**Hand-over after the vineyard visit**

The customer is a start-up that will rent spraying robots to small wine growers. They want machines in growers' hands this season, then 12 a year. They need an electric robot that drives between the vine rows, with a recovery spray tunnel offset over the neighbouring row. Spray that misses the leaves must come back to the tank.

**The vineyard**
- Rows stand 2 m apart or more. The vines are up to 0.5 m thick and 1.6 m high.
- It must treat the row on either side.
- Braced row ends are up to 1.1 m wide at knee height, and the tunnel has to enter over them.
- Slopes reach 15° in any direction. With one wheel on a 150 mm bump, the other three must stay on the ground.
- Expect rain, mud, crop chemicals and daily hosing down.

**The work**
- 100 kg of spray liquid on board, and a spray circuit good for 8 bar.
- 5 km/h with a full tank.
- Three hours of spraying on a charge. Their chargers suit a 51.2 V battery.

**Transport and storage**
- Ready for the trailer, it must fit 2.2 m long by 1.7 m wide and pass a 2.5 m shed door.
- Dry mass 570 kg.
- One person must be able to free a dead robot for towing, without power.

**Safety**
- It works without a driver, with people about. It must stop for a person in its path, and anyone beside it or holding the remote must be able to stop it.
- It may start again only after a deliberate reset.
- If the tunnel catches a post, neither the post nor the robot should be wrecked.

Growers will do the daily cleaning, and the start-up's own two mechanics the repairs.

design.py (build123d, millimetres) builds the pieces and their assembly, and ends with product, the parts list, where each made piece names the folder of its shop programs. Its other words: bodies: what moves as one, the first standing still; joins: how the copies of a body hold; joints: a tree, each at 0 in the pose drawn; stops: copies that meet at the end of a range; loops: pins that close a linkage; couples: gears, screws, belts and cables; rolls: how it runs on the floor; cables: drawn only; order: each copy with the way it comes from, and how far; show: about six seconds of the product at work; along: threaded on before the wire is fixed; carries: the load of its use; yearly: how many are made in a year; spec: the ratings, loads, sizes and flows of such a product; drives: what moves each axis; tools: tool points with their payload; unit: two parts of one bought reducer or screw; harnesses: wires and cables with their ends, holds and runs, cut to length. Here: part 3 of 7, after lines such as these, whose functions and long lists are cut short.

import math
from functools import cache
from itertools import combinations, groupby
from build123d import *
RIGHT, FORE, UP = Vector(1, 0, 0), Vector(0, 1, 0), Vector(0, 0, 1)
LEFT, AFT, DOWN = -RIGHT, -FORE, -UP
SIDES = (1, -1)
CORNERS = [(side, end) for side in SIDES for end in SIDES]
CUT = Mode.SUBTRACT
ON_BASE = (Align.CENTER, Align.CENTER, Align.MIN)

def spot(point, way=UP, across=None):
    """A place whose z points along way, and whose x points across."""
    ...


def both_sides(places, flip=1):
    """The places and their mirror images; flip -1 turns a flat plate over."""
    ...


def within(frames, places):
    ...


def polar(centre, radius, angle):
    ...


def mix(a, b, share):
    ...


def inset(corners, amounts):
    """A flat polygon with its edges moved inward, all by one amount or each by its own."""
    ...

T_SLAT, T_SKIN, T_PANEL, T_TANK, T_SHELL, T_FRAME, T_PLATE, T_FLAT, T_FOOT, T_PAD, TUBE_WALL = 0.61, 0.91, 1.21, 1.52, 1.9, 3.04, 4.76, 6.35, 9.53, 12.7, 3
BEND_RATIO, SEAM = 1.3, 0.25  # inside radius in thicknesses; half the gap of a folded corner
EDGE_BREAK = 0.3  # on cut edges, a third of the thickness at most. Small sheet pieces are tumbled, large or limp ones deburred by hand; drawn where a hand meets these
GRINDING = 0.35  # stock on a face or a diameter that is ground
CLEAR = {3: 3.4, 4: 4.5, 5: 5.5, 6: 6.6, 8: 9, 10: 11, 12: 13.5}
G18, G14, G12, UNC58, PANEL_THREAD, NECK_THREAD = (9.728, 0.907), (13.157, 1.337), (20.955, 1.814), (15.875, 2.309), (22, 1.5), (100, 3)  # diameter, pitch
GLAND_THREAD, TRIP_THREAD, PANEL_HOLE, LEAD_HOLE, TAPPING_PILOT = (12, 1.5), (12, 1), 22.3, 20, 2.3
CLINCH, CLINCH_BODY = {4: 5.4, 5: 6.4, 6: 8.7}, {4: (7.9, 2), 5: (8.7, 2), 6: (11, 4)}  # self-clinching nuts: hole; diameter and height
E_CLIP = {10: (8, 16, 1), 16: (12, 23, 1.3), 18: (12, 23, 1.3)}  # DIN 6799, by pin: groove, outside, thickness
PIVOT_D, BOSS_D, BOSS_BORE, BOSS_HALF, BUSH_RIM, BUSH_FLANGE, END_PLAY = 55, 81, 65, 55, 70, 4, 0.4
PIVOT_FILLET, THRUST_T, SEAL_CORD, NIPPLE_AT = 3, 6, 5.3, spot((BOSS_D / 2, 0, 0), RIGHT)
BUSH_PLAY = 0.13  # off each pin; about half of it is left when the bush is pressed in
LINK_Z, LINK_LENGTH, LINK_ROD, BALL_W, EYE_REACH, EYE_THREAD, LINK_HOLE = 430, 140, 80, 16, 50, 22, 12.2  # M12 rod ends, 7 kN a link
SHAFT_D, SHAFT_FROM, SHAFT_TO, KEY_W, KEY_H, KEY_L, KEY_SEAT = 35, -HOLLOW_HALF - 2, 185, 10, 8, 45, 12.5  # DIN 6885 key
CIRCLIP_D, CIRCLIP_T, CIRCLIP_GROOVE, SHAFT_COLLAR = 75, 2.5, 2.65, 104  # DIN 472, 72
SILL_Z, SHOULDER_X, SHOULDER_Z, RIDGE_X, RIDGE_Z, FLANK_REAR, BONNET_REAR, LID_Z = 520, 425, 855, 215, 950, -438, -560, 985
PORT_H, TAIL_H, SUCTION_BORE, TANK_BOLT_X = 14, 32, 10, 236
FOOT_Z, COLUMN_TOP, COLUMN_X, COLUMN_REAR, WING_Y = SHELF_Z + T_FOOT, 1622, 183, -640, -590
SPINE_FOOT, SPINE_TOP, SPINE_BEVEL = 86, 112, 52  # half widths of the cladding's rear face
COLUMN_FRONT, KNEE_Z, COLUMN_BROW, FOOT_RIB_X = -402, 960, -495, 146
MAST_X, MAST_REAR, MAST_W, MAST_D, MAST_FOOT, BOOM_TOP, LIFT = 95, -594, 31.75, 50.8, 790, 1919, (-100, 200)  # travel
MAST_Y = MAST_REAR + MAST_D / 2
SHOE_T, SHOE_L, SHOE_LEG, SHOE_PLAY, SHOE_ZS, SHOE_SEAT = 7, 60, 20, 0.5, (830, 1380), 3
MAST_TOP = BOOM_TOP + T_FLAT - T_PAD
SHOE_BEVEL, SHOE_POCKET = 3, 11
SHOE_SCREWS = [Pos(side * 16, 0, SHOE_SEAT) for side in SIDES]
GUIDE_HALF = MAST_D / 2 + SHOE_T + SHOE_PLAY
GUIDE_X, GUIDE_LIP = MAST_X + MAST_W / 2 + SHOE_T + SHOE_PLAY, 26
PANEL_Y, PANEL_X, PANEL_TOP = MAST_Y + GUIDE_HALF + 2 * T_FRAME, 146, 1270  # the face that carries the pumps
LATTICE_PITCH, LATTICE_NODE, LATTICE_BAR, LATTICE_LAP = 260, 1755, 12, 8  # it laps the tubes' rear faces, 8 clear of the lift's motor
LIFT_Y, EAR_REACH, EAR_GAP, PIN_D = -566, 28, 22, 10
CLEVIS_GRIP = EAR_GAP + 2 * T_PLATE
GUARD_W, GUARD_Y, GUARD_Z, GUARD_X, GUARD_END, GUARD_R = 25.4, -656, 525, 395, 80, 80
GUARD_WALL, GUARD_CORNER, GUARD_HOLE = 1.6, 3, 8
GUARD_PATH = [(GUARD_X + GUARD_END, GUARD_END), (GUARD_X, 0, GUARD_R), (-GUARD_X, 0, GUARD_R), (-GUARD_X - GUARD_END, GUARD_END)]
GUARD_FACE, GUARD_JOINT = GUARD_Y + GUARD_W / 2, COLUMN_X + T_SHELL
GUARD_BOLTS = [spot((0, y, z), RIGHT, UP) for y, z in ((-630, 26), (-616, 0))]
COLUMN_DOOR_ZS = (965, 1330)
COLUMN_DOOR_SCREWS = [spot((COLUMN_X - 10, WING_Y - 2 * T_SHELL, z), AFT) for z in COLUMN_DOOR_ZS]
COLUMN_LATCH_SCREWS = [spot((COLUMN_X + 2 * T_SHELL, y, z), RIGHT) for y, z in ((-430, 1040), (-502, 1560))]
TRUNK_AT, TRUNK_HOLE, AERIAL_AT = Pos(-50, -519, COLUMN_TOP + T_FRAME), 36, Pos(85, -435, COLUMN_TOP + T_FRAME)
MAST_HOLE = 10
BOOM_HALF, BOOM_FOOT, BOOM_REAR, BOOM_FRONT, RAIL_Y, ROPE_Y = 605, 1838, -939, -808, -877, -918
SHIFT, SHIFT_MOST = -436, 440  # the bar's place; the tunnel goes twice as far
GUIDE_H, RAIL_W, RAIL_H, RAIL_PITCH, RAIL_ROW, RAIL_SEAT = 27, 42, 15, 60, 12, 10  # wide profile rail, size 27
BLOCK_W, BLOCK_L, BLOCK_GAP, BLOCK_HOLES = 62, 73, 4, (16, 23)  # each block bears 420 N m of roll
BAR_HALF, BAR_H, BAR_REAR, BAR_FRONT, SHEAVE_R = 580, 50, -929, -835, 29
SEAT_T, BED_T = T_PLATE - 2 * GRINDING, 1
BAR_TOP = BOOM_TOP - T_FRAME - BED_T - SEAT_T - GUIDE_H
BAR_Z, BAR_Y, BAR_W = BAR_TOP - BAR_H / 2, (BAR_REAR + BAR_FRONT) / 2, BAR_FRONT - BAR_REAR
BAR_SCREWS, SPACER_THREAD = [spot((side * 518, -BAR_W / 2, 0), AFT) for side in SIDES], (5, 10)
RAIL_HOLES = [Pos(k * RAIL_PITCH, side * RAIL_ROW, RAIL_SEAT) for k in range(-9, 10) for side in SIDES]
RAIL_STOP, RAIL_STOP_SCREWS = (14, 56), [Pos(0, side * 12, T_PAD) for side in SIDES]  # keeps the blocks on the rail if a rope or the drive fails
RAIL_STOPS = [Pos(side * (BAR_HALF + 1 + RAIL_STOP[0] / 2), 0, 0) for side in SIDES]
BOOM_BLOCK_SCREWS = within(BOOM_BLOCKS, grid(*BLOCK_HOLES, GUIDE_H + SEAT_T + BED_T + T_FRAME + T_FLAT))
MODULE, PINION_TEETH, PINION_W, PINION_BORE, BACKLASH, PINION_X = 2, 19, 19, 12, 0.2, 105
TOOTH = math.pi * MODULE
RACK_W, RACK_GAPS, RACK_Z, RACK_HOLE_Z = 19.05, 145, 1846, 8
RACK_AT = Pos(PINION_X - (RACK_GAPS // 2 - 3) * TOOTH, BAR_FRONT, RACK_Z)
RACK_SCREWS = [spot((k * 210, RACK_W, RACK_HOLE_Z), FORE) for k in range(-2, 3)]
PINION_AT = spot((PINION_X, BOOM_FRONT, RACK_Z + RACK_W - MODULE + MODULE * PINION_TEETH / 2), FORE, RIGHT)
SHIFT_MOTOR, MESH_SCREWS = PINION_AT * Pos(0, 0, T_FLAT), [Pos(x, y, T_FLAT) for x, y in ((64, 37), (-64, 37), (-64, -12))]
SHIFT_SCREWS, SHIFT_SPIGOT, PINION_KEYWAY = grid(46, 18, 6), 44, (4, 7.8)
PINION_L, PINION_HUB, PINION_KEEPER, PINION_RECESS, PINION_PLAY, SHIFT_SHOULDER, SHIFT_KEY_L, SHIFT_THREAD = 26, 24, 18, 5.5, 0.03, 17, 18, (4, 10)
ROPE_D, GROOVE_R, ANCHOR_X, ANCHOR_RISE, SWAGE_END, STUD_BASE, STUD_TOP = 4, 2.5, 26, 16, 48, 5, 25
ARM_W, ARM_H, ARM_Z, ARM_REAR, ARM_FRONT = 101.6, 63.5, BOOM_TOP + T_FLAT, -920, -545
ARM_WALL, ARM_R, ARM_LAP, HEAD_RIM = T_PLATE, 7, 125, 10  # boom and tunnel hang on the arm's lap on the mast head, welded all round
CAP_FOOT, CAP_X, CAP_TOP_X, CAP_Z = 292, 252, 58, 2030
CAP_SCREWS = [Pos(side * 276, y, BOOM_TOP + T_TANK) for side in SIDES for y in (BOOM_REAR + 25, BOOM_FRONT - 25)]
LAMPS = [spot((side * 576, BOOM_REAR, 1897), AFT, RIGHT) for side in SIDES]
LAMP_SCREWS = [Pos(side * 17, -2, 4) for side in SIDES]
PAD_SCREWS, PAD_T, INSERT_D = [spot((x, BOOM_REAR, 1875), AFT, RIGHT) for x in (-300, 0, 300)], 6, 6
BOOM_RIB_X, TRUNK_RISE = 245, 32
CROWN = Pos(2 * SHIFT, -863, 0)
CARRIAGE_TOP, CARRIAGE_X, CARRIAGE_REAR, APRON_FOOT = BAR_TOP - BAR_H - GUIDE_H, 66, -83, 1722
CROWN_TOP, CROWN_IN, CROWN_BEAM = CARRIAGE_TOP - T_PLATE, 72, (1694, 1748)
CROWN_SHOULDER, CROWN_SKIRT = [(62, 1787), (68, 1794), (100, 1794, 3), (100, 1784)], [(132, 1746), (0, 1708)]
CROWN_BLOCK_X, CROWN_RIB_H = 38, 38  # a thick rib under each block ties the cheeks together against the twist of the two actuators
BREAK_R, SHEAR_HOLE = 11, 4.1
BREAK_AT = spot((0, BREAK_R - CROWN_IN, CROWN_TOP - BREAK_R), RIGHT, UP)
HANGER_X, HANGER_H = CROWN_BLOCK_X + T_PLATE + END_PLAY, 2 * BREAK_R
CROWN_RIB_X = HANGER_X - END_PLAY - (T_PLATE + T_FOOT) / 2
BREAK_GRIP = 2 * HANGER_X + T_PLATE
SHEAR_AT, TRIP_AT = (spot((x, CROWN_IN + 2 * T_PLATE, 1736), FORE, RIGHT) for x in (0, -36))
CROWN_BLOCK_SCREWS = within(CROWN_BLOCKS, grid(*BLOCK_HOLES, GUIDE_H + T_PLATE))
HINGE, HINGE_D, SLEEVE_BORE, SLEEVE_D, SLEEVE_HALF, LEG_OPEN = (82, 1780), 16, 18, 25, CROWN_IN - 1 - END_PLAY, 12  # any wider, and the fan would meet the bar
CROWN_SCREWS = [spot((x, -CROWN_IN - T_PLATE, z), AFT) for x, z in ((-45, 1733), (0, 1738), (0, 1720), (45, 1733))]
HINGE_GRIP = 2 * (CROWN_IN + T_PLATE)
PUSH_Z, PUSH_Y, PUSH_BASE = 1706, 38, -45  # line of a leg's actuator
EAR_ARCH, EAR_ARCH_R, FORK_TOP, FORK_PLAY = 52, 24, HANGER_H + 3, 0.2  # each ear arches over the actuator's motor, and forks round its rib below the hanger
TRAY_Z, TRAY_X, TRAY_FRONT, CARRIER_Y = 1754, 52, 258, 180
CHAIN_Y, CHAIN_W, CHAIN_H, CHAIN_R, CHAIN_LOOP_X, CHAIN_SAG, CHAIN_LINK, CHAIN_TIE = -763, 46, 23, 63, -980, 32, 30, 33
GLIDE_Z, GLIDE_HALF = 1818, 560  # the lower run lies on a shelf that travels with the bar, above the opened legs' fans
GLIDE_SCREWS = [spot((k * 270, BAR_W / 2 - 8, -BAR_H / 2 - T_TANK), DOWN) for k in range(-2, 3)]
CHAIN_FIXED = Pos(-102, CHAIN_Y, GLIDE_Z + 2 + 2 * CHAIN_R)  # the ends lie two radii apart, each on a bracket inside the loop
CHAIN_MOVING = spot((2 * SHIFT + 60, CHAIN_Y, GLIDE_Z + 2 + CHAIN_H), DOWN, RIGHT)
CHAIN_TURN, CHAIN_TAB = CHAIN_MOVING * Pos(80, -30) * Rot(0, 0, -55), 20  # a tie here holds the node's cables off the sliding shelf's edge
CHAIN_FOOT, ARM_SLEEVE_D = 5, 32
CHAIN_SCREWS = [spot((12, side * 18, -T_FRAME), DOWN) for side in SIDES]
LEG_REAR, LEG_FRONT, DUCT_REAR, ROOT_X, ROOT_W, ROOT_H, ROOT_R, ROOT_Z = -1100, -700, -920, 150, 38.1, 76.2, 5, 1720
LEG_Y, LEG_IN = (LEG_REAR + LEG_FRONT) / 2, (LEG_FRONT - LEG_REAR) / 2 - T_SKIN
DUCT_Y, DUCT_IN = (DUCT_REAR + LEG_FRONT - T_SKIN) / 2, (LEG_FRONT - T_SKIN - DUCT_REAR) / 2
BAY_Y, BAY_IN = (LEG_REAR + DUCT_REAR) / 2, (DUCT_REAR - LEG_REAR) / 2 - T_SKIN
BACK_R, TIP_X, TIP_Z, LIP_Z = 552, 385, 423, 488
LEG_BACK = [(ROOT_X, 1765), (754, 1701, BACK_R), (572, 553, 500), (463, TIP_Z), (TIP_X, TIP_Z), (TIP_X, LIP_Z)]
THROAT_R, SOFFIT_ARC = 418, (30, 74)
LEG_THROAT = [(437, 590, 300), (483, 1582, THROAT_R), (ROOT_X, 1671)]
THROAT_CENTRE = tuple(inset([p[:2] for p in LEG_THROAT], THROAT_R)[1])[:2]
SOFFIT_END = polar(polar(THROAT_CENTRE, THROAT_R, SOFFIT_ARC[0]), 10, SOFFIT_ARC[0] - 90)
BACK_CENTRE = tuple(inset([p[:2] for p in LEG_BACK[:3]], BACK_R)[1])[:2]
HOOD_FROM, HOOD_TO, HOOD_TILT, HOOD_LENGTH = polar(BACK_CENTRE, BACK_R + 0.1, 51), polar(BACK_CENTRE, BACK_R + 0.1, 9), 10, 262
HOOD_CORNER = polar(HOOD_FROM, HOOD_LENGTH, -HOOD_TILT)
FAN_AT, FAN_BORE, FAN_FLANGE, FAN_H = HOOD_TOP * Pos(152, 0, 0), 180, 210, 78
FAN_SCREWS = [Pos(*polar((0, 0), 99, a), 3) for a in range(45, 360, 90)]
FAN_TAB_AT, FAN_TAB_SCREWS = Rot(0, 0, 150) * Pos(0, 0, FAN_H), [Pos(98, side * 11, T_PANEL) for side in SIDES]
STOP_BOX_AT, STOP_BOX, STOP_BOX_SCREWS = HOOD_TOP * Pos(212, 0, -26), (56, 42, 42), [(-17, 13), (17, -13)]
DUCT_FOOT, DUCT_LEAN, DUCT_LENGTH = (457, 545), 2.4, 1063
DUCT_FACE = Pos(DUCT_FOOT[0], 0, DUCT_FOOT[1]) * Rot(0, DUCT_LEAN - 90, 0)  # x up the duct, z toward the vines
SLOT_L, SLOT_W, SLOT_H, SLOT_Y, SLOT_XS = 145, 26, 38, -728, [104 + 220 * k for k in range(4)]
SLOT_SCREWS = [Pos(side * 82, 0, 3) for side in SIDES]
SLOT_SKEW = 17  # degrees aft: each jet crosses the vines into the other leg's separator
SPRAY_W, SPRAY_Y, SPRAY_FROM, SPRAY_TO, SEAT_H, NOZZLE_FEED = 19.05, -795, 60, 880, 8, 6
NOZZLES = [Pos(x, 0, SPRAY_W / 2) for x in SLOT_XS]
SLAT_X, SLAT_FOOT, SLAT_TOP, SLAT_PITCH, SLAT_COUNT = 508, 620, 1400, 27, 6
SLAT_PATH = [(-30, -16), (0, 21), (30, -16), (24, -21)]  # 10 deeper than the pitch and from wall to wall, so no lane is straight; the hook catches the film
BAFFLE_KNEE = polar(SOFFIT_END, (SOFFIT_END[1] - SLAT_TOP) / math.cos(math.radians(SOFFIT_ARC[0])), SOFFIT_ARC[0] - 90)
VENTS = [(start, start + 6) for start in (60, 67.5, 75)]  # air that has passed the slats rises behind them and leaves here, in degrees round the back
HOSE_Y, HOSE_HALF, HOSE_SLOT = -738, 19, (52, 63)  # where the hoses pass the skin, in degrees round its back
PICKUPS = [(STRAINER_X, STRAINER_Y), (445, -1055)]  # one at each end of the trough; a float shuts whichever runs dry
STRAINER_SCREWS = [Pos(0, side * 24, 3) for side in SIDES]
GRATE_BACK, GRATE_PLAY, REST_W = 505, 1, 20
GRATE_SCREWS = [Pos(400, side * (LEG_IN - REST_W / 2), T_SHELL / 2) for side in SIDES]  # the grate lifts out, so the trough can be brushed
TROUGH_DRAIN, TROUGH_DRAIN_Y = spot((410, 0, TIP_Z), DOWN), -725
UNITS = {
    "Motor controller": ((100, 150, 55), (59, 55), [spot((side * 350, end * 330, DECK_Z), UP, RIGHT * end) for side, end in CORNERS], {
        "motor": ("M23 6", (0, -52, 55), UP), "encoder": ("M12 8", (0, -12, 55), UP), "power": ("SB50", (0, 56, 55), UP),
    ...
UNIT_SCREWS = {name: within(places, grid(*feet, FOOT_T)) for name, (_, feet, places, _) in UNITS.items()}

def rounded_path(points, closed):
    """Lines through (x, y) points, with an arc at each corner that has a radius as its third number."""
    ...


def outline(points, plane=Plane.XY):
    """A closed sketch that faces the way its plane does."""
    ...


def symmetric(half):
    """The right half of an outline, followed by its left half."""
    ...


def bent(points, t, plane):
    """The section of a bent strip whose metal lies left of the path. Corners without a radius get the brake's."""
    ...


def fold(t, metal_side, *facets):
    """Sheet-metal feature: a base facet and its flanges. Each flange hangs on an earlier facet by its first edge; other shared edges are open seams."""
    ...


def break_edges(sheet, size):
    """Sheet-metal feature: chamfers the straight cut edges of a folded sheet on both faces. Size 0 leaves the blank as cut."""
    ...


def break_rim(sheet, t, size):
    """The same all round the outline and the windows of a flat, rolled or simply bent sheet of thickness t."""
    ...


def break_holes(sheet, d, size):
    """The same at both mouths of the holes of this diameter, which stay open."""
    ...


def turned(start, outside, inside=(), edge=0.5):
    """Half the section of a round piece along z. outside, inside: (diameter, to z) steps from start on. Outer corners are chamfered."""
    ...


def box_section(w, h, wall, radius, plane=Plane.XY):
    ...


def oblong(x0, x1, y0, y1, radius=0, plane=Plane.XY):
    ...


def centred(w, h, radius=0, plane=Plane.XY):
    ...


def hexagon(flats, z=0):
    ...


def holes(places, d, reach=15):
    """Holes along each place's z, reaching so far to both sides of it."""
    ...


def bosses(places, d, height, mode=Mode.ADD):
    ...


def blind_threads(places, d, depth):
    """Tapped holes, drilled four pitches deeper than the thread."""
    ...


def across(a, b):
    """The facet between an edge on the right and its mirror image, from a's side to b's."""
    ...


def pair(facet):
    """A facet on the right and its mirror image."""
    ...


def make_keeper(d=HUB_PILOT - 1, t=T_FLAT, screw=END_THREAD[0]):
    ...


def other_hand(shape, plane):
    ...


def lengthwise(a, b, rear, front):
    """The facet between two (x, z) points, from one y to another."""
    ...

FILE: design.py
def make_column_door(edge_break=EDGE_BREAK):
    x, y, foot, top = COLUMN_X + T_SHELL, WING_Y - T_SHELL, 925, COLUMN_TOP - 2
    tabs = [[(x, y, z - 22), (x, y, z + 22), (x - 21, y, z + 22), (x - 21, y, z - 22)] for z in COLUMN_DOOR_ZS]
    with BuildPart() as door:
        fold(T_SHELL, RIGHT, [(x, y, foot), (x, y, top), (x, COLUMN_BROW, top), (x, COLUMN_FRONT, KNEE_Z), (x, BONNET_REAR - 6, KNEE_Z), (x, BONNET_REAR - 6, foot)], *tabs)
        holes(COLUMN_DOOR_SCREWS + COLUMN_LATCH_SCREWS, CLEAR[4], 5)
        break_edges(door, edge_break)
    return door.part


def make_column_top(edge_break=EDGE_BREAK):
    x, y = AERIAL_AT.position.X, AERIAL_AT.position.Y
    rim = symmetric([(COLUMN_X + 2, COLUMN_BROW + 3, 3), (COLUMN_X + 2, WING_Y - 2, 3), (SPINE_TOP + SPINE_BEVEL + 1, WING_Y - 2, 3), (SPINE_TOP + 1, COLUMN_REAR - 2, 3)])
    tongue = [(x - 20, COLUMN_BROW + 3, 5), (x - 20, y + 20, 15), (x + 20, y + 20, 15), (x + 20, COLUMN_BROW + 3, 5)]
    throat = symmetric([(GUIDE_X + 1, MAST_Y - GUIDE_HALF - 1, 3), (GUIDE_X + 1, MAST_Y + GUIDE_HALF + 1, 3), (85, MAST_Y + GUIDE_HALF + 1, 3), (75, LIFT_Y + 23, 3)])
    with BuildPart() as top:
        extrude(outline(rim + tongue, Plane.XY.offset(COLUMN_TOP)), T_FRAME)
        extrude(outline(throat, Plane.XY.offset(COLUMN_TOP)), T_FRAME, mode=CUT)
        extrude(oblong(22, 50, LIFT_Y, LIFT_Y + 33, 4, Plane.XY.offset(COLUMN_TOP)), T_FRAME, mode=CUT)  # the lift actuator's socket passes here
        holes([TRUNK_AT], TRUNK_HOLE)
        holes([AERIAL_AT], PANEL_HOLE)
        break_rim(top, T_FRAME, edge_break)
    return top.part


def make_lift_seat():
    with BuildPart() as seat:
        extrude(oblong(-73, 73, -18, PANEL_Y - LIFT_Y, 3), T_FOOT)
    return seat.part


def make_lift_rib():
    with BuildPart() as rib:  # props the seat
        extrude(outline([(0, 0), (-48, 0), (-48, -60), (-8, -250), (0, -250)], Plane.YZ), T_PLATE / 2, both=True)
    return rib.part


def make_clevis_ear():
    with BuildPart() as ear:
        extrude(outline([(-EAR_REACH, -17), (13, -13, 12), (13, 13, 12), (-EAR_REACH, 17)]), T_PLATE / 2, both=True)
        Hole(PIN_D / 2)
    return ear.part


def make_guard_rail():
    start = Plane(origin=GUARD_PATH[0], x_dir=UP, z_dir=(-1, -1, 0))
    with BuildPart() as rail:
        sweep(box_section(GUARD_W, GUARD_W, GUARD_WALL, GUARD_CORNER, start), Wire(rounded_path(GUARD_PATH, False)))
        x, y = polar((GUARD_X, 0), 50, 45)
        bosses([spot((0, 0, 0), AFT), *both_sides([spot((x, y, 0), RIGHT + AFT)])], GUARD_HOLE, GUARD_W, CUT)
    return rail.part


def make_rail_bracket():
    with BuildPart() as bracket:
        extrude(outline([(GUARD_FACE + 6, -9), (WING_Y, -36), (WING_Y + 22, -36, 3), (WING_Y + 22, 22, 3), (WING_Y, 22), (WING_Y - 28, 38, 5), (GUARD_FACE, 38, 5)], Plane.YZ), T_PLATE / 2, both=True)
        holes(GUARD_BOLTS, CLEAR[8])
    return bracket.part


def make_rail_lug():
    with BuildPart() as lug:
        extrude(outline([(GUARD_FACE, -9), (WING_Y - 13, -13, 5), (WING_Y - 13, 12, 5), (WING_Y - 28, 38, 5), (GUARD_FACE, 38, 5)], Plane.YZ), T_PLATE / 2, both=True)
        holes(GUARD_BOLTS, CLEAR[8])
    return lug.part


def make_mast_tube(edge_break=EDGE_BREAK):
    with BuildPart() as tube:
        extrude(box_section(MAST_W, MAST_D, TUBE_WALL, 5), MAST_TOP - MAST_FOOT)
        holes([spot((MAST_W / 2, 0, z - MAST_FOOT + screw.position.X), RIGHT) for z in SHOE_ZS for screw in SHOE_SCREWS], 5, 6)
        holes([spot((MAST_W / 2, 0, z - MAST_FOOT), RIGHT) for z in range(1650, 1890, 40)], MAST_HOLE, 6)
        break_holes(tube, MAST_HOLE, edge_break)
    return tube.part


def make_mast_lattice(edge_break=EDGE_BREAK):
    half, rise = MAST_X - MAST_W / 2, LATTICE_PITCH / 2
    with BuildPart() as lattice:
        extrude(oblong(-half - LATTICE_LAP, half + LATTICE_LAP, MAST_FOOT, MAST_TOP, 0, Plane.XZ), T_FRAME)
        for z in range(LATTICE_NODE, MAST_FOOT + LATTICE_PITCH // 2, -LATTICE_PITCH):
            corners = [[(i * (half - 4), z), (i * (half - 4), z + j * rise), (0, z + j * rise)] for i, j in CORNERS]
            diamond = [(half - 4, z), (0, z + rise), (4 - half, z), (0, z - rise)]
            extrude([outline([(p.X, p.Y, 3) for p in inset(window, LATTICE_BAR / 2)], Plane.XZ) for window in (diamond, *corners)], T_FRAME, mode=CUT)
        break_rim(lattice, T_FRAME, edge_break)
    return lattice.part


def make_mast_shoe():
    half = MAST_D / 2 + SHOE_T
    with BuildPart() as shoe:
        extrude(outline(symmetric([(MAST_D / 2, 0), (MAST_D / 2, -SHOE_LEG), (half, -SHOE_LEG), (half, SHOE_T - SHOE_BEVEL), (half - SHOE_BEVEL, SHOE_T)]), Plane.YZ), SHOE_L / 2, both=True)
        holes(SHOE_SCREWS, CLEAR[5])
        bosses(SHOE_SCREWS, SHOE_POCKET, SHOE_T, CUT)
    return shoe.part


def make_mast_head():
    x, y = MAST_X + MAST_W / 2 + 8, MAST_D / 2 + HEAD_RIM
    with BuildPart() as head:
        extrude(outline(symmetric([(ARM_W / 2 + HEAD_RIM, ARM_FRONT - ARM_LAP - MAST_Y, 8), (x, -y, 8), (x, y, 8)])), T_PAD)
    return head.part


def make_arm(edge_break=EDGE_BREAK):
    with BuildPart() as arm:
        extrude(box_section(ARM_W, ARM_H, ARM_WALL, ARM_R, Plane.XZ), (ARM_FRONT - ARM_REAR) / 2, both=True)
        break_rim(arm, ARM_WALL, edge_break)
        holes([spot((0, CHAIN_Y - (ARM_REAR + ARM_FRONT) / 2, 0), RIGHT)], ARM_SLEEVE_D, ARM_W)
    return arm.part


def make_arm_sleeve():
    with BuildPart() as sleeve:  # leads hoses and cables through the arm into the chain
        revolve(turned(-ARM_W / 2, [(ARM_SLEEVE_D - 0.2, ARM_W / 2)], [(ARM_SLEEVE_D - 5, ARM_W / 2)], 0.8), Axis.Z)
    return sleeve.part


def make_arm_cap():
    with BuildPart() as cap:
        extrude(centred(ARM_W - 2, ARM_H - 2, ARM_R - 1), T_FRAME)
    return cap.part


def make_conduit_bracket():
    with BuildPart() as bracket:
        extrude(outline([(-TRUNK_RISE, -36), (28, -28, 20), (28, 28, 20), (-TRUNK_RISE, 36)]), -T_FRAME)
        holes([Location()], TRUNK_HOLE)
    return bracket.part


# ======== Boom and bar

def make_boom(edge_break=EDGE_BREAK):
    section = [(BOOM_FRONT, BOOM_FOOT), (BOOM_FRONT, BOOM_TOP), (BOOM_REAR, BOOM_TOP), (BOOM_REAR, BOOM_FOOT + 12), (BOOM_REAR - 15, BOOM_FOOT - 3)]
    with BuildPart() as boom:
        extrude(bent(section, T_FRAME, Plane.YZ), BOOM_HALF, both=True)
        holes(BOOM_BLOCK_SCREWS, CLEAR[6])
        holes(CAP_SCREWS + within(LAMPS, LAMP_SCREWS), CLINCH[4], 10)
        holes(PAD_SCREWS, CLEAR[5])
        holes([PINION_AT], SHIFT_SPIGOT)
        holes(within([PINION_AT], MESH_SCREWS), CLINCH[5])
        break_edges(boom, edge_break)
    return boom.part


def make_boom_rib():
    with BuildPart() as rib:
        extrude(centred(10, 56, 3), T_FRAME)
    return rib.part


def make_boom_end():
    rear, top, foot = BOOM_REAR + T_FRAME, BOOM_TOP - T_FRAME, BOOM_FOOT + 12
    with BuildPart() as rim:
        extrude(outline([(rear, foot), (rear, top, 4), (BOOM_FRONT, top), (BOOM_FRONT, top + 12, 3), (rear - 14, top + 12, 8), (rear - 14, foot, 3)], Plane.YZ), T_FRAME / 2, both=True)
    return rim.part


def seat_layer(foot, t):
    rear, front = (RAIL_Y - side * BLOCK_W / 2 for side in SIDES)
    with BuildPart() as layer:
        extrude(outline(symmetric([(45, rear + 8), (55, rear), (145, rear, 3), (145, front, 3)]), Plane.XY.offset(foot)), t)
        holes(BOOM_BLOCK_SCREWS, CLEAR[6], 20)
    return layer.part


def make_block_seat(stock=0):
    """Ground on both faces as a loose plate, and never welded: the blocks' screws clamp it"""
    return seat_layer(BAR_TOP + GUIDE_H - stock, SEAT_T + 2 * stock)


def make_seat_bed():
    """Takes up the welded boom's warp; it cures with the seat held flat on a straightedge"""
    return seat_layer(BAR_TOP + GUIDE_H + SEAT_T, BED_T)


def make_motor_plate():
    with BuildPart() as plate:  # its slots set the pinion's mesh, 2 up or down
        extrude(oblong(-74, 74, -29, 46, 4), T_FLAT)
        Hole(SHIFT_SPIGOT / 2 + 0.15)
        holes(SHIFT_SCREWS, 5)
        with BuildSketch(*map(Plane, MESH_SCREWS)):
            SlotCenterToCenter(4, CLEAR[5], rotation=90)
        extrude(amount=-T_FLAT, mode=CUT)
    return plate.part


def make_rub_pad():
    with BuildPart() as pad:  # keeps the bar off the boom's wall
        Cylinder(7.5, PAD_T, align=ON_BASE)
        Hole(INSERT_D / 2)
    return pad.part


def make_pinion_guard():
    with BuildPart() as guard:  # keeps fingers out of the mesh
        extrude(bent(symmetric([(24, -14), (24, 24)])[::-1], T_SHELL, Plane.XY), 31)
        extrude(oblong(-20, 5, 21, 40, 2, Plane.YZ), 30, both=True, mode=CUT)  # the bar passes under it
    return guard.part


def make_rail_stop():
    with BuildPart() as stop:
        extrude(centred(*RAIL_STOP, 2), T_PAD)
        holes(RAIL_STOP_SCREWS, CLEAR[5])
    return stop.part


def make_boom_doubler():
    with BuildPart() as doubler:
        extrude(oblong(-160, 160, BOOM_REAR + 9, BOOM_FRONT - 9, 8, Plane.XY.offset(BOOM_TOP)), T_FLAT)
        holes(BOOM_BLOCK_SCREWS, CLEAR[6])
    return doubler.part


def cap_gable(y):
    eave = mix(Vector(CAP_TOP_X, CAP_Z), Vector(CAP_X, BOOM_TOP), 0.97)
    *rest, last = symmetric([(CAP_TOP_X, y, CAP_Z), (eave.X, y, eave.Y), (eave.X, y, BOOM_TOP)])
    return [last, *rest]


def make_boom_cap(edge_break=EDGE_BREAK):
    rear, front = BOOM_REAR + T_TANK, BOOM_FRONT
    top, heel, toe = (CAP_TOP_X, CAP_Z), (CAP_X, BOOM_TOP), (CAP_FOOT, BOOM_TOP)
    with BuildPart() as cap:
        fold(T_TANK, UP, across((CAP_TOP_X, rear, CAP_Z), (CAP_TOP_X, front, CAP_Z)), *pair(lengthwise(top, heel, rear, front)), *pair(lengthwise(heel, toe, rear, front)), cap_gable(rear))
        holes(CAP_SCREWS, CLEAR[4], 5)
        break_edges(cap, edge_break)
    return cap.part


def make_cap_gable(edge_break=EDGE_BREAK):
    corners = [(x, z, BEND_RATIO * T_TANK)[:3 if z == CAP_Z else 2] for x, _, z in cap_gable(0)]
    with BuildPart() as gable:
        extrude(outline(corners, Plane.XZ), T_TANK)
        extrude(oblong(-ARM_W / 2 - 1, ARM_W / 2 + 1, BOOM_FOOT, ARM_Z + ARM_H + 1, 5, Plane.XZ), T_TANK, mode=CUT)
        break_rim(gable, T_TANK, edge_break)
    return gable.part

def make_antenna_stud():
    with BuildPart() as stud:  # 5/8-11 UNC survey thread
        revolve(turned(0, [(30, STUD_BASE), (UNC58[0], STUD_TOP)], edge=1.5), Axis.Z)
    return stud.part


def make_rope_anchor(rise=ANCHOR_RISE):
    with BuildPart() as anchor:  # two nuts on a swaged stud tension the rope here
        extrude(outline([(-rise, -9), (9, -9, 5), (9, 9, 5), (-rise, 9)]), T_FLAT / 2, both=True)
        Hole(CLEAR[6] / 2)
    return anchor.part


def make_boom_anchor():
    return make_rope_anchor(ANCHOR_RISE + SEAT_T + BED_T)


def tie_slots(place):
    extrude([centred(10, 8, 2, Plane(place * Pos(0, side * 9))) for side in SIDES], -T_FRAME, mode=CUT)


def chain_holes(end):
    """For a chain end's screws, and for the tie behind it."""
    holes(within([end], CHAIN_SCREWS), CLEAR[4], 5)
    tie_slots(end * Pos(CHAIN_TIE, 0))


def make_chain_bracket():
    with BuildPart() as bracket:
        extrude(oblong(-4, -CHAIN_FIXED.position.X - ARM_W / 2, -25, 25, 2), -T_FRAME)
        chain_holes(Location())
    return bracket.part


def make_chain_carrier():
    end, turn = within([CROWN.inverse()], [CHAIN_MOVING, CHAIN_TURN])
    (x, y, z), tab = end.position, turn.position
    knee = [(x - 4, CARRIER_Y, z), (x + 46, CARRIER_Y, z)]
    with BuildPart() as carrier:  # reaches from the crown's tray over the shelf
        fold(T_FRAME, UP, [*knee, (x + 46, y - 24, z), (x - 4, y - 24, z)], [*knee, (TRAY_X - 6, CARRIER_Y, TRAY_Z), (-14, CARRIER_Y, TRAY_Z)])
        extrude(outline([(x, tab.Y - CHAIN_TAB), (tab.X + CHAIN_TAB, tab.Y - CHAIN_TAB, 10), (tab.X + CHAIN_TAB, tab.Y + CHAIN_TAB, 10), (x, tab.Y + CHAIN_TAB)], Plane.XY.offset(z)), T_FRAME)
        chain_holes(end)
        tie_slots(turn)
    return carrier.part


def make_chain_shelf(edge_break=EDGE_BREAK):
    wall, edge, top = CHAIN_Y - CHAIN_W / 2 - 4, CHAIN_Y + CHAIN_W / 2 + 1, BAR_TOP - BAR_H
    with BuildPart() as shelf:
        extrude(bent([(y - BAR_Y, z - BAR_Z) for y, z in ((edge, GLIDE_Z), (wall, GLIDE_Z), (wall, top), (RAIL_Y + RAIL_W / 2 + 2, top))], T_TANK, Plane.YZ), GLIDE_HALF, both=True)
        holes(GLIDE_SCREWS, CLEAR[4])
        break_rim(shelf, T_TANK, edge_break)
    return shelf.part


def bar_side():
    with BuildSketch(Plane.XZ) as side:
        SlotCenterToCenter(2 * BAR_HALF, BAR_H)
        with Locations((-BAR_HALF, 0), (BAR_HALF, 0)):
            Circle(PIN_D / 2, mode=CUT)
    return side.sketch


def make_bar_rear(edge_break=EDGE_BREAK):
    with BuildPart() as side:
        extrude(bar_side(), T_FRAME)
        holes(BAR_SCREWS, CLEAR[5], BAR_W)
        break_rim(side, T_FRAME, edge_break)
    return side.part


def make_bar_spacer():
    with BuildPart() as spacer:  # keeps the bar's sides apart beside each sheave
        revolve(turned(2 * T_FRAME - BAR_W + 0.1, [(12, 0)]), Axis.Z)
        blind_threads([Location()], *SPACER_THREAD)
    return spacer.part


def make_bar_front(edge_break=EDGE_BREAK):
    with BuildPart() as side:
        extrude(bar_side(), T_FRAME)
        holes(within([Pos(-SHIFT, -BAR_FRONT, -BAR_Z) * RACK_AT], RACK_SCREWS), CLINCH[5], 25)
        break_rim(side, T_FRAME, edge_break)
    return side.part


def make_bar_flat(t=T_FLAT - GRINDING, edge_break=EDGE_BREAK):
    """The rail's seat is ground when the bar is welded and straightened."""
    half, end, rail = BAR_W / 2 - T_FRAME, BAR_HALF + 1 + RAIL_STOP[0], [Pos(0, RAIL_Y - BAR_Y, 0)]
    with BuildPart() as flat:
        extrude(outline(symmetric([(BAR_HALF - 36, -half), (BAR_HALF - 36, 17 - half, 3), (end, 17 - half), (end, half)]), Plane.XY.offset(GRINDING - T_FLAT)), t)
        holes(GLIDE_SCREWS + within(rail, RAIL_HOLES), 4, BAR_H)
        holes(within(within(rail, RAIL_STOPS), RAIL_STOP_SCREWS), 5, 25)
        break_rim(flat, t, edge_break)
    return flat.part


def make_sheave():
    width, lane, rim = BAR_W - 2 * T_FRAME - 0.6, ROPE_Y - BAR_REAR - T_FRAME - 0.3, SHEAVE_R + 2
    with BuildPart() as sheave:
        revolve(turned(0, [(2 * rim, 2 * lane), (24, width)], [(PIN_D + 0.1, width)]), Axis.Z)
        revolve(oblong(SHEAVE_R - ROPE_D / 2, rim + 5, lane - GROOVE_R, lane + GROOVE_R, GROOVE_R, Plane.XZ), Axis.Z, mode=CUT)
    return sheave.part


def headed_pin(d, grip, play=0.05):
    """A pin with its head below z = 0 and a DIN 6799 groove just past the grip."""
    groove, _, clip = E_CLIP[d]
    with BuildPart() as pin:
        revolve(turned(-2.5, [(d + 5, 0), (d - play, grip + 5)]), Axis.Z)
        revolve(oblong(groove / 2, d, grip + END_PLAY, grip + END_PLAY + clip + 0.1, 0, Plane.XZ), Axis.Z, mode=CUT)
    return pin.part


def make_clevis_pin():
    return headed_pin(PIN_D, CLEVIS_GRIP)


def make_sheave_pin():
    return headed_pin(PIN_D, BAR_W)


def make_hinge_pin():
    return headed_pin(HINGE_D, HINGE_GRIP, BUSH_PLAY)


def make_break_pin():
    return headed_pin(PIN_D, BREAK_GRIP)


def make_rack():
    flank, pitch_line = math.tan(math.radians(20)), RACK_W - MODULE
    gap = symmetric([((TOOTH / 2 + BACKLASH) / 2 + up * flank, pitch_line + up) for up in (-1.25 * MODULE, MODULE)])
    teeth = [(x + k * TOOTH, z) for k in range(RACK_GAPS // 2, -RACK_GAPS // 2, -1) for x, z in (gap[1], gap[0], gap[3], gap[2])]
    half = RACK_GAPS * TOOTH / 2
    with BuildPart() as rack:
        extrude(outline([(-half, 0), (half, 0), (half, RACK_W), *teeth, (-half, RACK_W)], Plane.XZ), -RACK_W)
        holes(RACK_SCREWS, CLEAR[5], 25)
    return rack.part


def make_pinion():
    pitch_r, pressure = MODULE * PINION_TEETH / 2, math.radians(20)
    base, root, tip = pitch_r * math.cos(pressure), pitch_r - 1.25 * MODULE, pitch_r + MODULE
    involute = lambda r: math.tan(math.acos(base / r)) - math.acos(base / r)
    half_gap = lambda r: math.degrees((TOOTH / 2 + BACKLASH) / (2 * pitch_r) - involute(pitch_r) + involute(r))
    radii = [mix(base, tip + 0.6, (k / 5) ** 1.5) for k in range(6)]
    with BuildPart() as pinion:
        revolve(turned(0, [(2 * tip, PINION_W), (PINION_HUB, PINION_L)], [(PINION_KEEPER + 0.8, PINION_RECESS), (PINION_BORE, PINION_L)]), Axis.Z)
        with BuildSketch(mode=Mode.PRIVATE) as gap:
            with BuildLine():
                flanks = [Spline([polar((0, 0), r, side * half_gap(r)) for r in radii]) for side in SIDES]
                Polyline(flanks[0] @ 0, *[polar((0, 0), root, side * half_gap(base)) for side in SIDES], flanks[1] @ 0)
                Line(flanks[0] @ 1, flanks[1] @ 1)
            make_face()
        extrude([gap.sketch.face().rotate(Axis.Z, (k + 0.5) * 360 / PINION_TEETH) for k in range(PINION_TEETH)], PINION_W, dir=UP, mode=CUT)
        extrude(oblong(0, PINION_KEYWAY[1], -PINION_KEYWAY[0] / 2, PINION_KEYWAY[0] / 2), PINION_L, mode=CUT)
    return pinion.part


def make_pinion_keeper():
    return make_keeper(PINION_KEEPER, T_FRAME, SHIFT_THREAD[0])


# ======== Crown

def make_carriage():
    apron = CROWN_IN + T_PLATE
    with BuildPart() as carriage:  # its apron carries the tray, the shear bolt and the switch
        extrude(bent([(CARRIAGE_REAR, CROWN_TOP), (apron, CROWN_TOP), (apron, APRON_FOOT)], T_PLATE, Plane.YZ), CARRIAGE_X, both=True)
        holes(CROWN_BLOCK_SCREWS, CLEAR[6])
        holes([SHEAR_AT], SHEAR_HOLE)
        holes([TRIP_AT], TRIP_THREAD[0])
    return carriage.part


def make_crown_hanger():
    end, foot = CROWN_IN - 1.5, CROWN_TOP - HANGER_H
    with BuildPart() as hanger:
        extrude(outline([(-end, CROWN_TOP), (-end, foot, 9), (20, foot, 10), (end, CROWN_TOP - 12, 3), (end, CROWN_TOP)], Plane.YZ), T_PLATE / 2, both=True)
        holes([BREAK_AT], PIN_D)
    return hanger.part


def crown_cheek(skirt, y):
    extrude(outline(symmetric([*CROWN_SHOULDER, *skirt]), Plane.XZ.offset(-y)), T_PLATE)
    holes([spot((side * HINGE[0], y, HINGE[1]), FORE) for side in SIDES], HINGE_D)


def make_crown():
    with BuildPart() as crown:
        crown_cheek(CROWN_SKIRT, -CROWN_IN)
        holes(CROWN_SCREWS, CLEAR[5])
    return crown.part


def make_crown_front():
    foot, top = CROWN_BEAM
    with BuildPart() as front:  # cheek and beam in one
        crown_cheek([(ROOT_X - 20, top), (ROOT_X, top, 3), (ROOT_X, foot, 3)], CROWN_IN + T_PLATE)
        holes([SHEAR_AT], SHEAR_HOLE)
    return front.part


def make_crown_beam():
    """The shut legs rest against its ends."""
    with BuildPart() as beam:
        extrude(oblong(-ROOT_X, ROOT_X, *CROWN_BEAM, 3, Plane.XZ.offset(CROWN_IN)), -T_PLATE)
        holes(CROWN_SCREWS, 5)
    return beam.part


def make_crown_rib():
    foot = CROWN_TOP - CROWN_RIB_H
    with BuildPart() as rib:
        extrude(outline([(-CROWN_IN, foot), (CROWN_IN, foot), (CROWN_IN, CROWN_TOP, 4), (-CROWN_IN, CROWN_TOP, BREAK_R)], Plane.YZ), T_FOOT / 2, both=True)
        holes([BREAK_AT], PIN_D)
    return rib.part


def make_crown_ear():
    top = CROWN_TOP - PUSH_Z
    near, far = (side * (T_FOOT / 2 - CROWN_RIB_X) - PUSH_BASE for side in SIDES)
    prong = near - T_FOOT - FORK_PLAY
    fork = [(4 - top, near), (CROWN_RIB_H - top, near), (CROWN_RIB_H - top, prong), (FORK_TOP - top, prong), (FORK_TOP - top, -13, 3)]
    with BuildPart() as ear:  # welded between the ribs and all round its fork
        extrude(outline([*fork, (13, -13, 12), (13, 16, 12), (-EAR_ARCH, 21, EAR_ARCH_R), (-EAR_ARCH, far), (4 - top, far)]), T_PLATE / 2, both=True)
        Hole(PIN_D / 2)
    return ear.part


def make_crown_strap():
    with BuildPart() as strap:
        extrude(outline(symmetric([(68, 1786), (72, 1794), (92, 1794, 3), (92, 1815, 10), (68, 1815, 10), (64, 1804)]), Plane.XZ), T_FRAME)
        holes([spot((side * 80, 0, 1804), FORE) for side in SIDES], 9)
    return strap.part


def make_crown_tray():
    rear, under = CROWN_IN + 2 * T_PLATE, TRAY_Z - T_FRAME
    local = CROWN.inverse()
    with BuildPart() as tray:
        fold(T_FRAME, UP, across((TRAY_X, rear, under), (TRAY_X, TRAY_FRONT, under)), *pair([(TRAY_X, rear, under), (TRAY_X, TRAY_FRONT, under), (TRAY_X, TRAY_FRONT, under - 16), (TRAY_X, rear, under - 28)]))
        holes(within([local], UNIT_SCREWS["Valve block"] + UNIT_SCREWS["Tunnel node"]), CLINCH[5], 8)
        extrude(centred(52, 22, 10, Plane(local * UNITS["Tunnel node"][2][0])), -T_FRAME, mode=CUT)
    return tray.part


# ======== Tunnel legs

def make_cheek(edge_break=EDGE_BREAK):
    corner = (BEND_RATIO + 1) * T_SKIN
    with BuildPart() as cheek:
        extrude(outline([*LEG_BACK[:3], *[(*p, corner) for p in LEG_BACK[3:5]], LEG_BACK[5], *LEG_THROAT], Plane.XZ), T_SKIN / 2, both=True)
        break_rim(cheek, T_SKIN, edge_break)
    return cheek.part


@cache
def make_skin_right(edge_break=EDGE_BREAK):
    with BuildPart() as skin:
        extrude(bent(LEG_BACK[::-1], T_SKIN, Plane.XZ), LEG_IN, both=True)
        for angles, y, half in (((14, 43), DUCT_Y, DUCT_IN - 14), (HOSE_SLOT, HOSE_Y, HOSE_HALF), *[(vent, BAY_Y, BAY_IN - 22) for vent in VENTS]):  # air inlet, hose slot and vents
            wedge = [BACK_CENTRE, *[polar(BACK_CENTRE, 2 * BACK_R, a) for a in angles]]
            extrude(outline(wedge, Plane.XZ.offset(LEG_Y - y)), half, both=True, mode=CUT)
        holes([Pos(0, TROUGH_DRAIN_Y - LEG_Y) * TROUGH_DRAIN], 22)
        break_rim(skin, T_SKIN, edge_break)
    return skin.part


def make_skin_left(edge_break=EDGE_BREAK):
    return other_hand(make_skin_right(edge_break), Plane.XZ)


def make_soffit(edge_break=EDGE_BREAK):
    """Closes the shoulder into a box."""
    low, high = SOFFIT_ARC
    corner = polar(THROAT_CENTRE, THROAT_R / math.cos(math.radians(high - low) / 2), (low + high) / 2)
    with BuildPart() as soffit:
        extrude(bent([polar(polar(THROAT_CENTRE, THROAT_R, high), 10, high + 90), (*corner, THROAT_R), SOFFIT_END], T_SKIN, Plane.XZ), LEG_IN, both=True)
        break_rim(soffit, T_SKIN, edge_break)
    return soffit.part


def make_baffle():
    with BuildPart() as baffle:  # from the soffit over the slats, so air reaches the vents only through them
        extrude(bent([SOFFIT_END, BAFFLE_KNEE, (SLAT_X + 35, SLAT_TOP)], T_SKIN, Plane.XZ), BAY_IN, both=True)
    return baffle.part


def make_lifting_lug():
    with BuildPart() as lug:
        extrude(outline([(-32, -1), (32, -1), (32, 4), (10, 34, 12), (-32, 4)], Plane.XZ), T_FRAME / 2, both=True)
        holes([spot((0, 0, -BACK_R), FORE, DOWN)], 2 * BACK_R)
        holes([spot((8, 0, 15), FORE)], 14)
    return lug.part


def make_root_tube():
    with BuildPart() as tube:
        extrude(box_section(ROOT_W, ROOT_H, TUBE_WALL, ROOT_R, Plane.XZ), LEG_IN, both=True)
    return tube.part


def make_leg_lug():
    reach, foot = ROOT_X - HINGE[0], ROOT_Z - HINGE[1]
    top = foot + ROOT_H / 2 - ROOT_R
    with BuildPart() as lug:  # reaches the root tube's corner, so the tube's top wall takes its pull
        extrude(outline([(reach, foot - 26), (reach, top), (reach - 30, top, 20), (2, 27, 17), (-27, 0, 17), (reach - 20, foot - 26, 8)], Plane.XZ), T_PLATE / 2, both=True)
        holes([spot((0, 0, 0), FORE)], SLEEVE_D + 0.2)
    return lug.part


def make_hinge_sleeve():
    with BuildPart() as sleeve:  # reamed right through for both bushes when the leg is welded
        revolve(turned(-SLEEVE_HALF, [(SLEEVE_D, SLEEVE_HALF)], [(SLEEVE_BORE, SLEEVE_HALF)]), Axis.Z)
    return sleeve.part


def make_duct_wall(edge_break=EDGE_BREAK):
    back = inset([p[:2] for p in LEG_BACK], T_SKIN)
    (x, foot), root = (v - 2 for v in DUCT_FOOT), ROOT_X + ROOT_W
    neck = (x + (SLAT_TOP - foot) * math.tan(math.radians(DUCT_LEAN)), SLAT_TOP)
    shoulder = [polar(point, T_SKIN, SOFFIT_ARC[0]) for point in (polar(THROAT_CENTRE, THROAT_R, SOFFIT_ARC[0]), BAFFLE_KNEE)]
    with BuildPart() as wall:
        extrude(outline([(p.X, p.Y, *[r - T_SKIN for r in q[2:]]) for p, q in zip(back, LEG_BACK)], Plane.XZ), T_SKIN / 2, both=True)
        extrude(outline([(x, foot), (800, foot), (800, 1800), (root, 1800), (root, shoulder[0][1]), *shoulder, neck], Plane.XZ), 1, both=True, mode=Mode.INTERSECT)
        holes([spot((THROAT_CENTRE[0], 0, THROAT_CENTRE[1]), FORE, DOWN)], 2 * (THROAT_R + T_SKIN))
        break_rim(wall, T_SKIN, edge_break)
    return wall.part


@cache
def make_duct_right(edge_break=EDGE_BREAK):
    slots = [Pos(0, SLOT_Y - DUCT_Y, 0) * DUCT_FACE * Pos(x, 0, 0) for x in SLOT_XS]
    with BuildPart() as duct:
        extrude(bent([polar(DUCT_FOOT, DUCT_LENGTH, 90 - DUCT_LEAN), DUCT_FOOT, (DUCT_FOOT[0] + 86, DUCT_FOOT[1])], T_PANEL, Plane.XZ), DUCT_IN, both=True)
        extrude([centred(SLOT_L - 5, SLOT_W - 5, 3, Plane(slot)) for slot in slots], 3, both=True, mode=CUT)
        holes(within(slots, SLOT_SCREWS), TAPPING_PILOT, 6)
        break_rim(duct, T_PANEL, edge_break)
    return duct.part


def make_duct_left(edge_break=EDGE_BREAK):
    return other_hand(make_duct_right(edge_break), Plane.XZ)


def make_hood(edge_break=EDGE_BREAK):
    with BuildPart() as hood:
        extrude(bent([HOOD_FROM, HOOD_CORNER, HOOD_TO], T_PANEL, Plane.XZ), DUCT_IN - T_PANEL, both=True)
        holes([spot((BACK_CENTRE[0], 0, BACK_CENTRE[1]), FORE, DOWN)], 2 * BACK_R, LEG_IN)  # the edges lie on the leg's back
        holes([FAN_AT], FAN_BORE, 3)
        holes(within([FAN_AT], FAN_SCREWS), CLINCH[4], 6)
        break_rim(hood, T_PANEL, edge_break)
    return hood.part


def hood_gable(screws, edge_break):
    start, corner, end = (tuple(p)[:2] for p in inset([HOOD_FROM, HOOD_CORNER, HOOD_TO], [-T_PANEL, -T_PANEL, 0]))
    with BuildPart() as gable:
        extrude(outline([start, (*corner, (BEND_RATIO + 1) * T_PANEL), end], Plane.XZ), T_PANEL / 2, both=True)
        holes([spot((BACK_CENTRE[0], 0, BACK_CENTRE[1]), FORE, DOWN)], 2 * BACK_R)
        holes([spot((x, 0, z), FORE) for x, z in (HOOD_FROM, HOOD_TO)], 16)  # blunt tips
        for x, z in screws:
            holes([STOP_BOX_AT * spot((x, 0, z), AFT)], CLINCH[4])
        break_rim(gable, T_PANEL, edge_break)
    return gable.part


def make_front_gable(edge_break=EDGE_BREAK):
    return hood_gable([], edge_break)


def make_rear_gable(edge_break=EDGE_BREAK):
    return hood_gable(STOP_BOX_SCREWS, edge_break)


def make_fan_tab():
    with BuildPart() as tab:
        extrude(bent([(FAN_BORE / 2 + 2, 0), (FAN_FLANGE / 2 + 4, 0), (150, -24)], T_PANEL, Plane.XZ), 17, both=True)
        holes(FAN_TAB_SCREWS, CLEAR[3])
    return tab.part


def make_rib():
    with BuildPart() as rib:
        extrude(centred(92, 2 * BAY_IN), T_PANEL)
        holes([Pos(28, k * SLAT_PITCH, 0) for k in range(-2, 3)], 16)  # drains
    return rib.part


def make_slat(edge_break=EDGE_BREAK):
    with BuildPart() as slat:  # droplet separator
        extrude(bent(SLAT_PATH, T_SLAT, Plane.XY), SLAT_TOP - SLAT_FOOT)
        break_rim(slat, T_SLAT, edge_break)
    return slat.part


def make_grate(edge_break=EDGE_BREAK):
    with BuildPart() as grate:
        extrude(oblong(TIP_X + T_SKIN + GRATE_PLAY, GRATE_BACK, GRATE_PLAY - LEG_IN, LEG_IN - GRATE_PLAY, 3), T_SHELL / 2, both=True)
        with BuildSketch():
            with Locations(*[(446, y) for y in range(-110, 100, 20)]):
                SlotOverall(95, 8)
        extrude(amount=T_SHELL, both=True, mode=CUT)
        strainers = [Pos(x, y - LEG_Y, 0) for x, y in PICKUPS]
        holes(strainers, 31)
        holes(within(strainers, STRAINER_SCREWS), CLINCH[4])
        holes(GRATE_SCREWS, CLEAR[4])
        break_rim(grate, T_SHELL, edge_break)
    return grate.part


def make_grate_rest():
    x = GRATE_SCREWS[0].position.X
    with BuildPart() as rest:
        extrude(oblong(TIP_X + T_SKIN - x, GRATE_BACK - x, -REST_W / 2, REST_W / 2), -T_SHELL)
        holes([Location()], CLINCH[4])
        holes([Pos(PICKUPS[1][0] - x, side * REST_W / 2) for side in SIDES], 10)  # either notch clears the rear strainer's nut
    return rest.part


def make_air_slot():
    mouth = Plane(Pos(0, -SLOT_H * math.tan(math.radians(SLOT_SKEW)), SLOT_H))
    with BuildPart() as slot:
        extrude(centred(SLOT_L + 34, SLOT_W + 8, 5), 3)
        loft([centred(SLOT_L, SLOT_W, 4, Plane.XY.offset(3)), centred(SLOT_L, SLOT_W - 8, 4, mouth)])
        loft([centred(SLOT_L - 5, SLOT_W - 5, 2), centred(SLOT_L - 5, SLOT_W - 13, 2, mouth)], mode=CUT)
        holes(SLOT_SCREWS, CLEAR[3])
    return slot.part


def make_spray_bar():
    with BuildPart() as bar:
        extrude(box_section(SPRAY_W, SPRAY_W, TUBE_WALL, 4, Plane.YZ.offset(SPRAY_FROM)), SPRAY_TO - SPRAY_FROM)
        holes(NOZZLES, NOZZLE_FEED, 5)
    return bar.part


def make_nozzle_seat():
    with BuildPart() as seat:
        revolve(turned(0, [(17, SEAT_H)], edge=0.3), Axis.Z)
        Hole(G18[0] / 2)  # G1/8
    return seat.part


def make_spray_bar_cap():
    with BuildPart() as cap:
        extrude(centred(SPRAY_W - 1, SPRAY_W - 1, 3), T_FRAME)
    return cap.part


def make_spray_bar_inlet():
    with BuildPart() as inlet:
        revolve(turned(0, [(SPRAY_W - 0.5, PORT_H)], edge=0.3), Axis.Z)
        Hole(G18[0] / 2)  # G1/8
    return inlet.part


# ======== Standard parts

def shank(d, length):
    revolve(outline([(0, 0), (d / 2, 0), (d / 2, 0.5 - length), (d / 2 - 0.5, -length), (0, -length)], Plane.XZ), Axis.Z)


@cache
def make_cap_screw(d, length):
    head, key = {4: (7, 3), 5: (8.5, 4), 6: (10, 5), 8: (13, 6), 10: (16, 8)}[d]
    with BuildPart() as screw:  # ISO 4762
        shank(d, length)
        Cylinder(head / 2, d, align=ON_BASE)
        extrude(hexagon(key, d), -0.55 * d, mode=CUT)
    return screw.part


@cache
def make_button_screw(d, length):
    with BuildPart() as screw:  # ISO 7380
        shank(d, length)
        revolve(outline([(0, 0), (0.95 * d, 0), (0.95 * d, 0.1 * d), (0.8 * d, 0.3 * d), (0.4 * d, 0.55 * d), (0, 0.55 * d)], Plane.XZ), Axis.Z)
        extrude(hexagon(0.6 * d, 0.55 * d), -0.33 * d, mode=CUT)
    return screw.part


@cache
def make_hex_bolt(d, length):
    flats, height = {4: (7, 2.8), 8: (13, 5.3), 10: (16, 6.4), 12: (18, 7.5)}[d]
    with BuildPart() as bolt:  # ISO 4017
        shank(d, length)
        extrude(hexagon(flats), height)
    return bolt.part


def make_tapping_screw(length):
    with BuildPart() as screw:  # ISO 7049, 2.9
        revolve(outline([(0, -length), (0.3, -length), (1.45, 2.3 - length), (1.45, 0), (2.75, 0), (2.75, 1.4), (1.8, 2.4), (0, 2.4)], Plane.XZ), Axis.Z)
    return screw.part


def make_nut(d, flats, height):
    with BuildPart() as nut:
        extrude(hexagon(flats), height)
        Hole(d / 2)
    return nut.part


def make_lock_nut(d):
    flats, height, collar, top = {4: (7, 3.2, 6.2, 5), 8: (13, 6.8, 11.5, 9.2), 12: (18, 10.8, 16, 14.4)}[d]
    with BuildPart() as nut:  # ISO 7040, but the M4 is the thin ISO 10511
        extrude(hexagon(flats), height)
        Cylinder(collar / 2, top, align=ON_BASE)
        Hole(d / 2)
    return nut.part


def make_ring(start, outside, inside=(), edge=0):
    """A plain round bought part: bush, washer, bearing ring, seal, fitting or knob."""
    with BuildPart() as ring:
        revolve(turned(start, outside, inside, edge), Axis.Z)
    return ring.part


def make_clinch_nut(d):
    return make_ring(-0.9, [(CLINCH[d], 0), CLINCH_BODY[d]], [(d, CLINCH_BODY[d][1])])


def make_e_clip(d):
    groove, outside, thick = E_CLIP[d]
    with BuildPart() as clip:  # DIN 6799, open toward +x
        revolve(turned(0, [(outside, thick)], [(groove, thick)], 0), Axis.Z)
        extrude(oblong(0, outside, -0.41 * groove, 0.41 * groove), thick, mode=CUT)
    return clip.part


def make_circlip():
    with BuildPart() as clip:  # DIN 472
        revolve(turned(-CIRCLIP_T, [(CIRCLIP_D, 0)], [(64, 0)], 0), Axis.Z)
        extrude(oblong(0, CIRCLIP_D, -8, 8), -CIRCLIP_T, mode=CUT)
    return clip.part


def make_pivot_seal():
    with BuildPart() as ring:
        Torus((BUSH_RIM + SEAL_CORD) / 2, SEAL_CORD / 2)
    return ring.part


def make_grease_nipple():
    with BuildPart() as nipple:  # DIN 71412 A, M6
        revolve(outline([(0, -5.5), (2.4, -5.5), (3, -4.9), (3, 3), (2.45, 4.4), (2.45, 5.8), (3.25, 6.8), (3.25, 7.9), (1.6, 10.5), (0, 10.5)], Plane.XZ), Axis.Z)
        extrude(Rot(0, 0, 30) * hexagon(7), 3)
        holes([Pos(0, 0, 10.5)], 2, 0.5)
        with Locations((0, 0, 9.6)):
            Sphere(0.9)  # the ball that closes it
        bosses([Pos(0, 0, -5.5)], 2.5, 8.5, CUT)
    return nipple.part


def make_key():
    with BuildPart() as key:
        Box(KEY_H, KEY_W, KEY_L, align=(Align.MIN, Align.CENTER, Align.MIN))
    return key.part


# ======== Bought units

def make_rod_end():
    with BuildPart() as eye:  # ISO 12240-4, series K, M12
        Cylinder(16, 12)
        bosses([spot((0, 14, 0), FORE)], 17.5, EYE_REACH - 14)
        extrude(spot((0, EYE_REACH, 0), AFT, RIGHT) * hexagon(19), 6.5)
        holes([spot((0, EYE_REACH, 0), FORE)], 12, EYE_THREAD)
        Sphere(11.14, mode=CUT)
    return eye.part


def make_rod_end_ball():
    with BuildPart() as ball:
        Sphere(11.11)
        Box(24, 24, BALL_W, mode=Mode.INTERSECT)
        Hole(6)
    return ball.part


def make_grommet(hole, t=T_SHELL, wall=2):
    return make_ring(-t - 2, [(hole + 2.4, -t), (hole, 0), (hole + 6, 2)], [(hole - 2 * wall, 2)])


def make_edge_trim():
    (x, z), (low, high) = BACK_CENTRE, HOSE_SLOT
    axis, back = Axis((x, 0, z), AFT), x + BACK_R
    with BuildPart() as trim:
        for grow, under, over, mode in ((3, 0, 1.5, Mode.ADD), (0, -T_SKIN, 0, Mode.ADD), (1.5, -T_SKIN - 1.5, -T_SKIN, Mode.ADD), (-2, -5, 5, CUT)):
            more = math.degrees(grow / BACK_R)
            section = oblong(back + under, back + over, -HOSE_HALF - grow, HOSE_HALF + grow, 0, Plane.XY.offset(z))
            revolve(section.rotate(axis, low - more), axis, high - low + 2 * more, mode=mode)
    return trim.part


def make_rail_plug():
    shank_w = GUARD_W - 2 * GUARD_WALL + 0.08
    with BuildPart() as plug:
        extrude(centred(GUARD_W, GUARD_W, GUARD_CORNER), 4)
        extrude(centred(shank_w, shank_w, GUARD_CORNER), -14)
    return plug.part
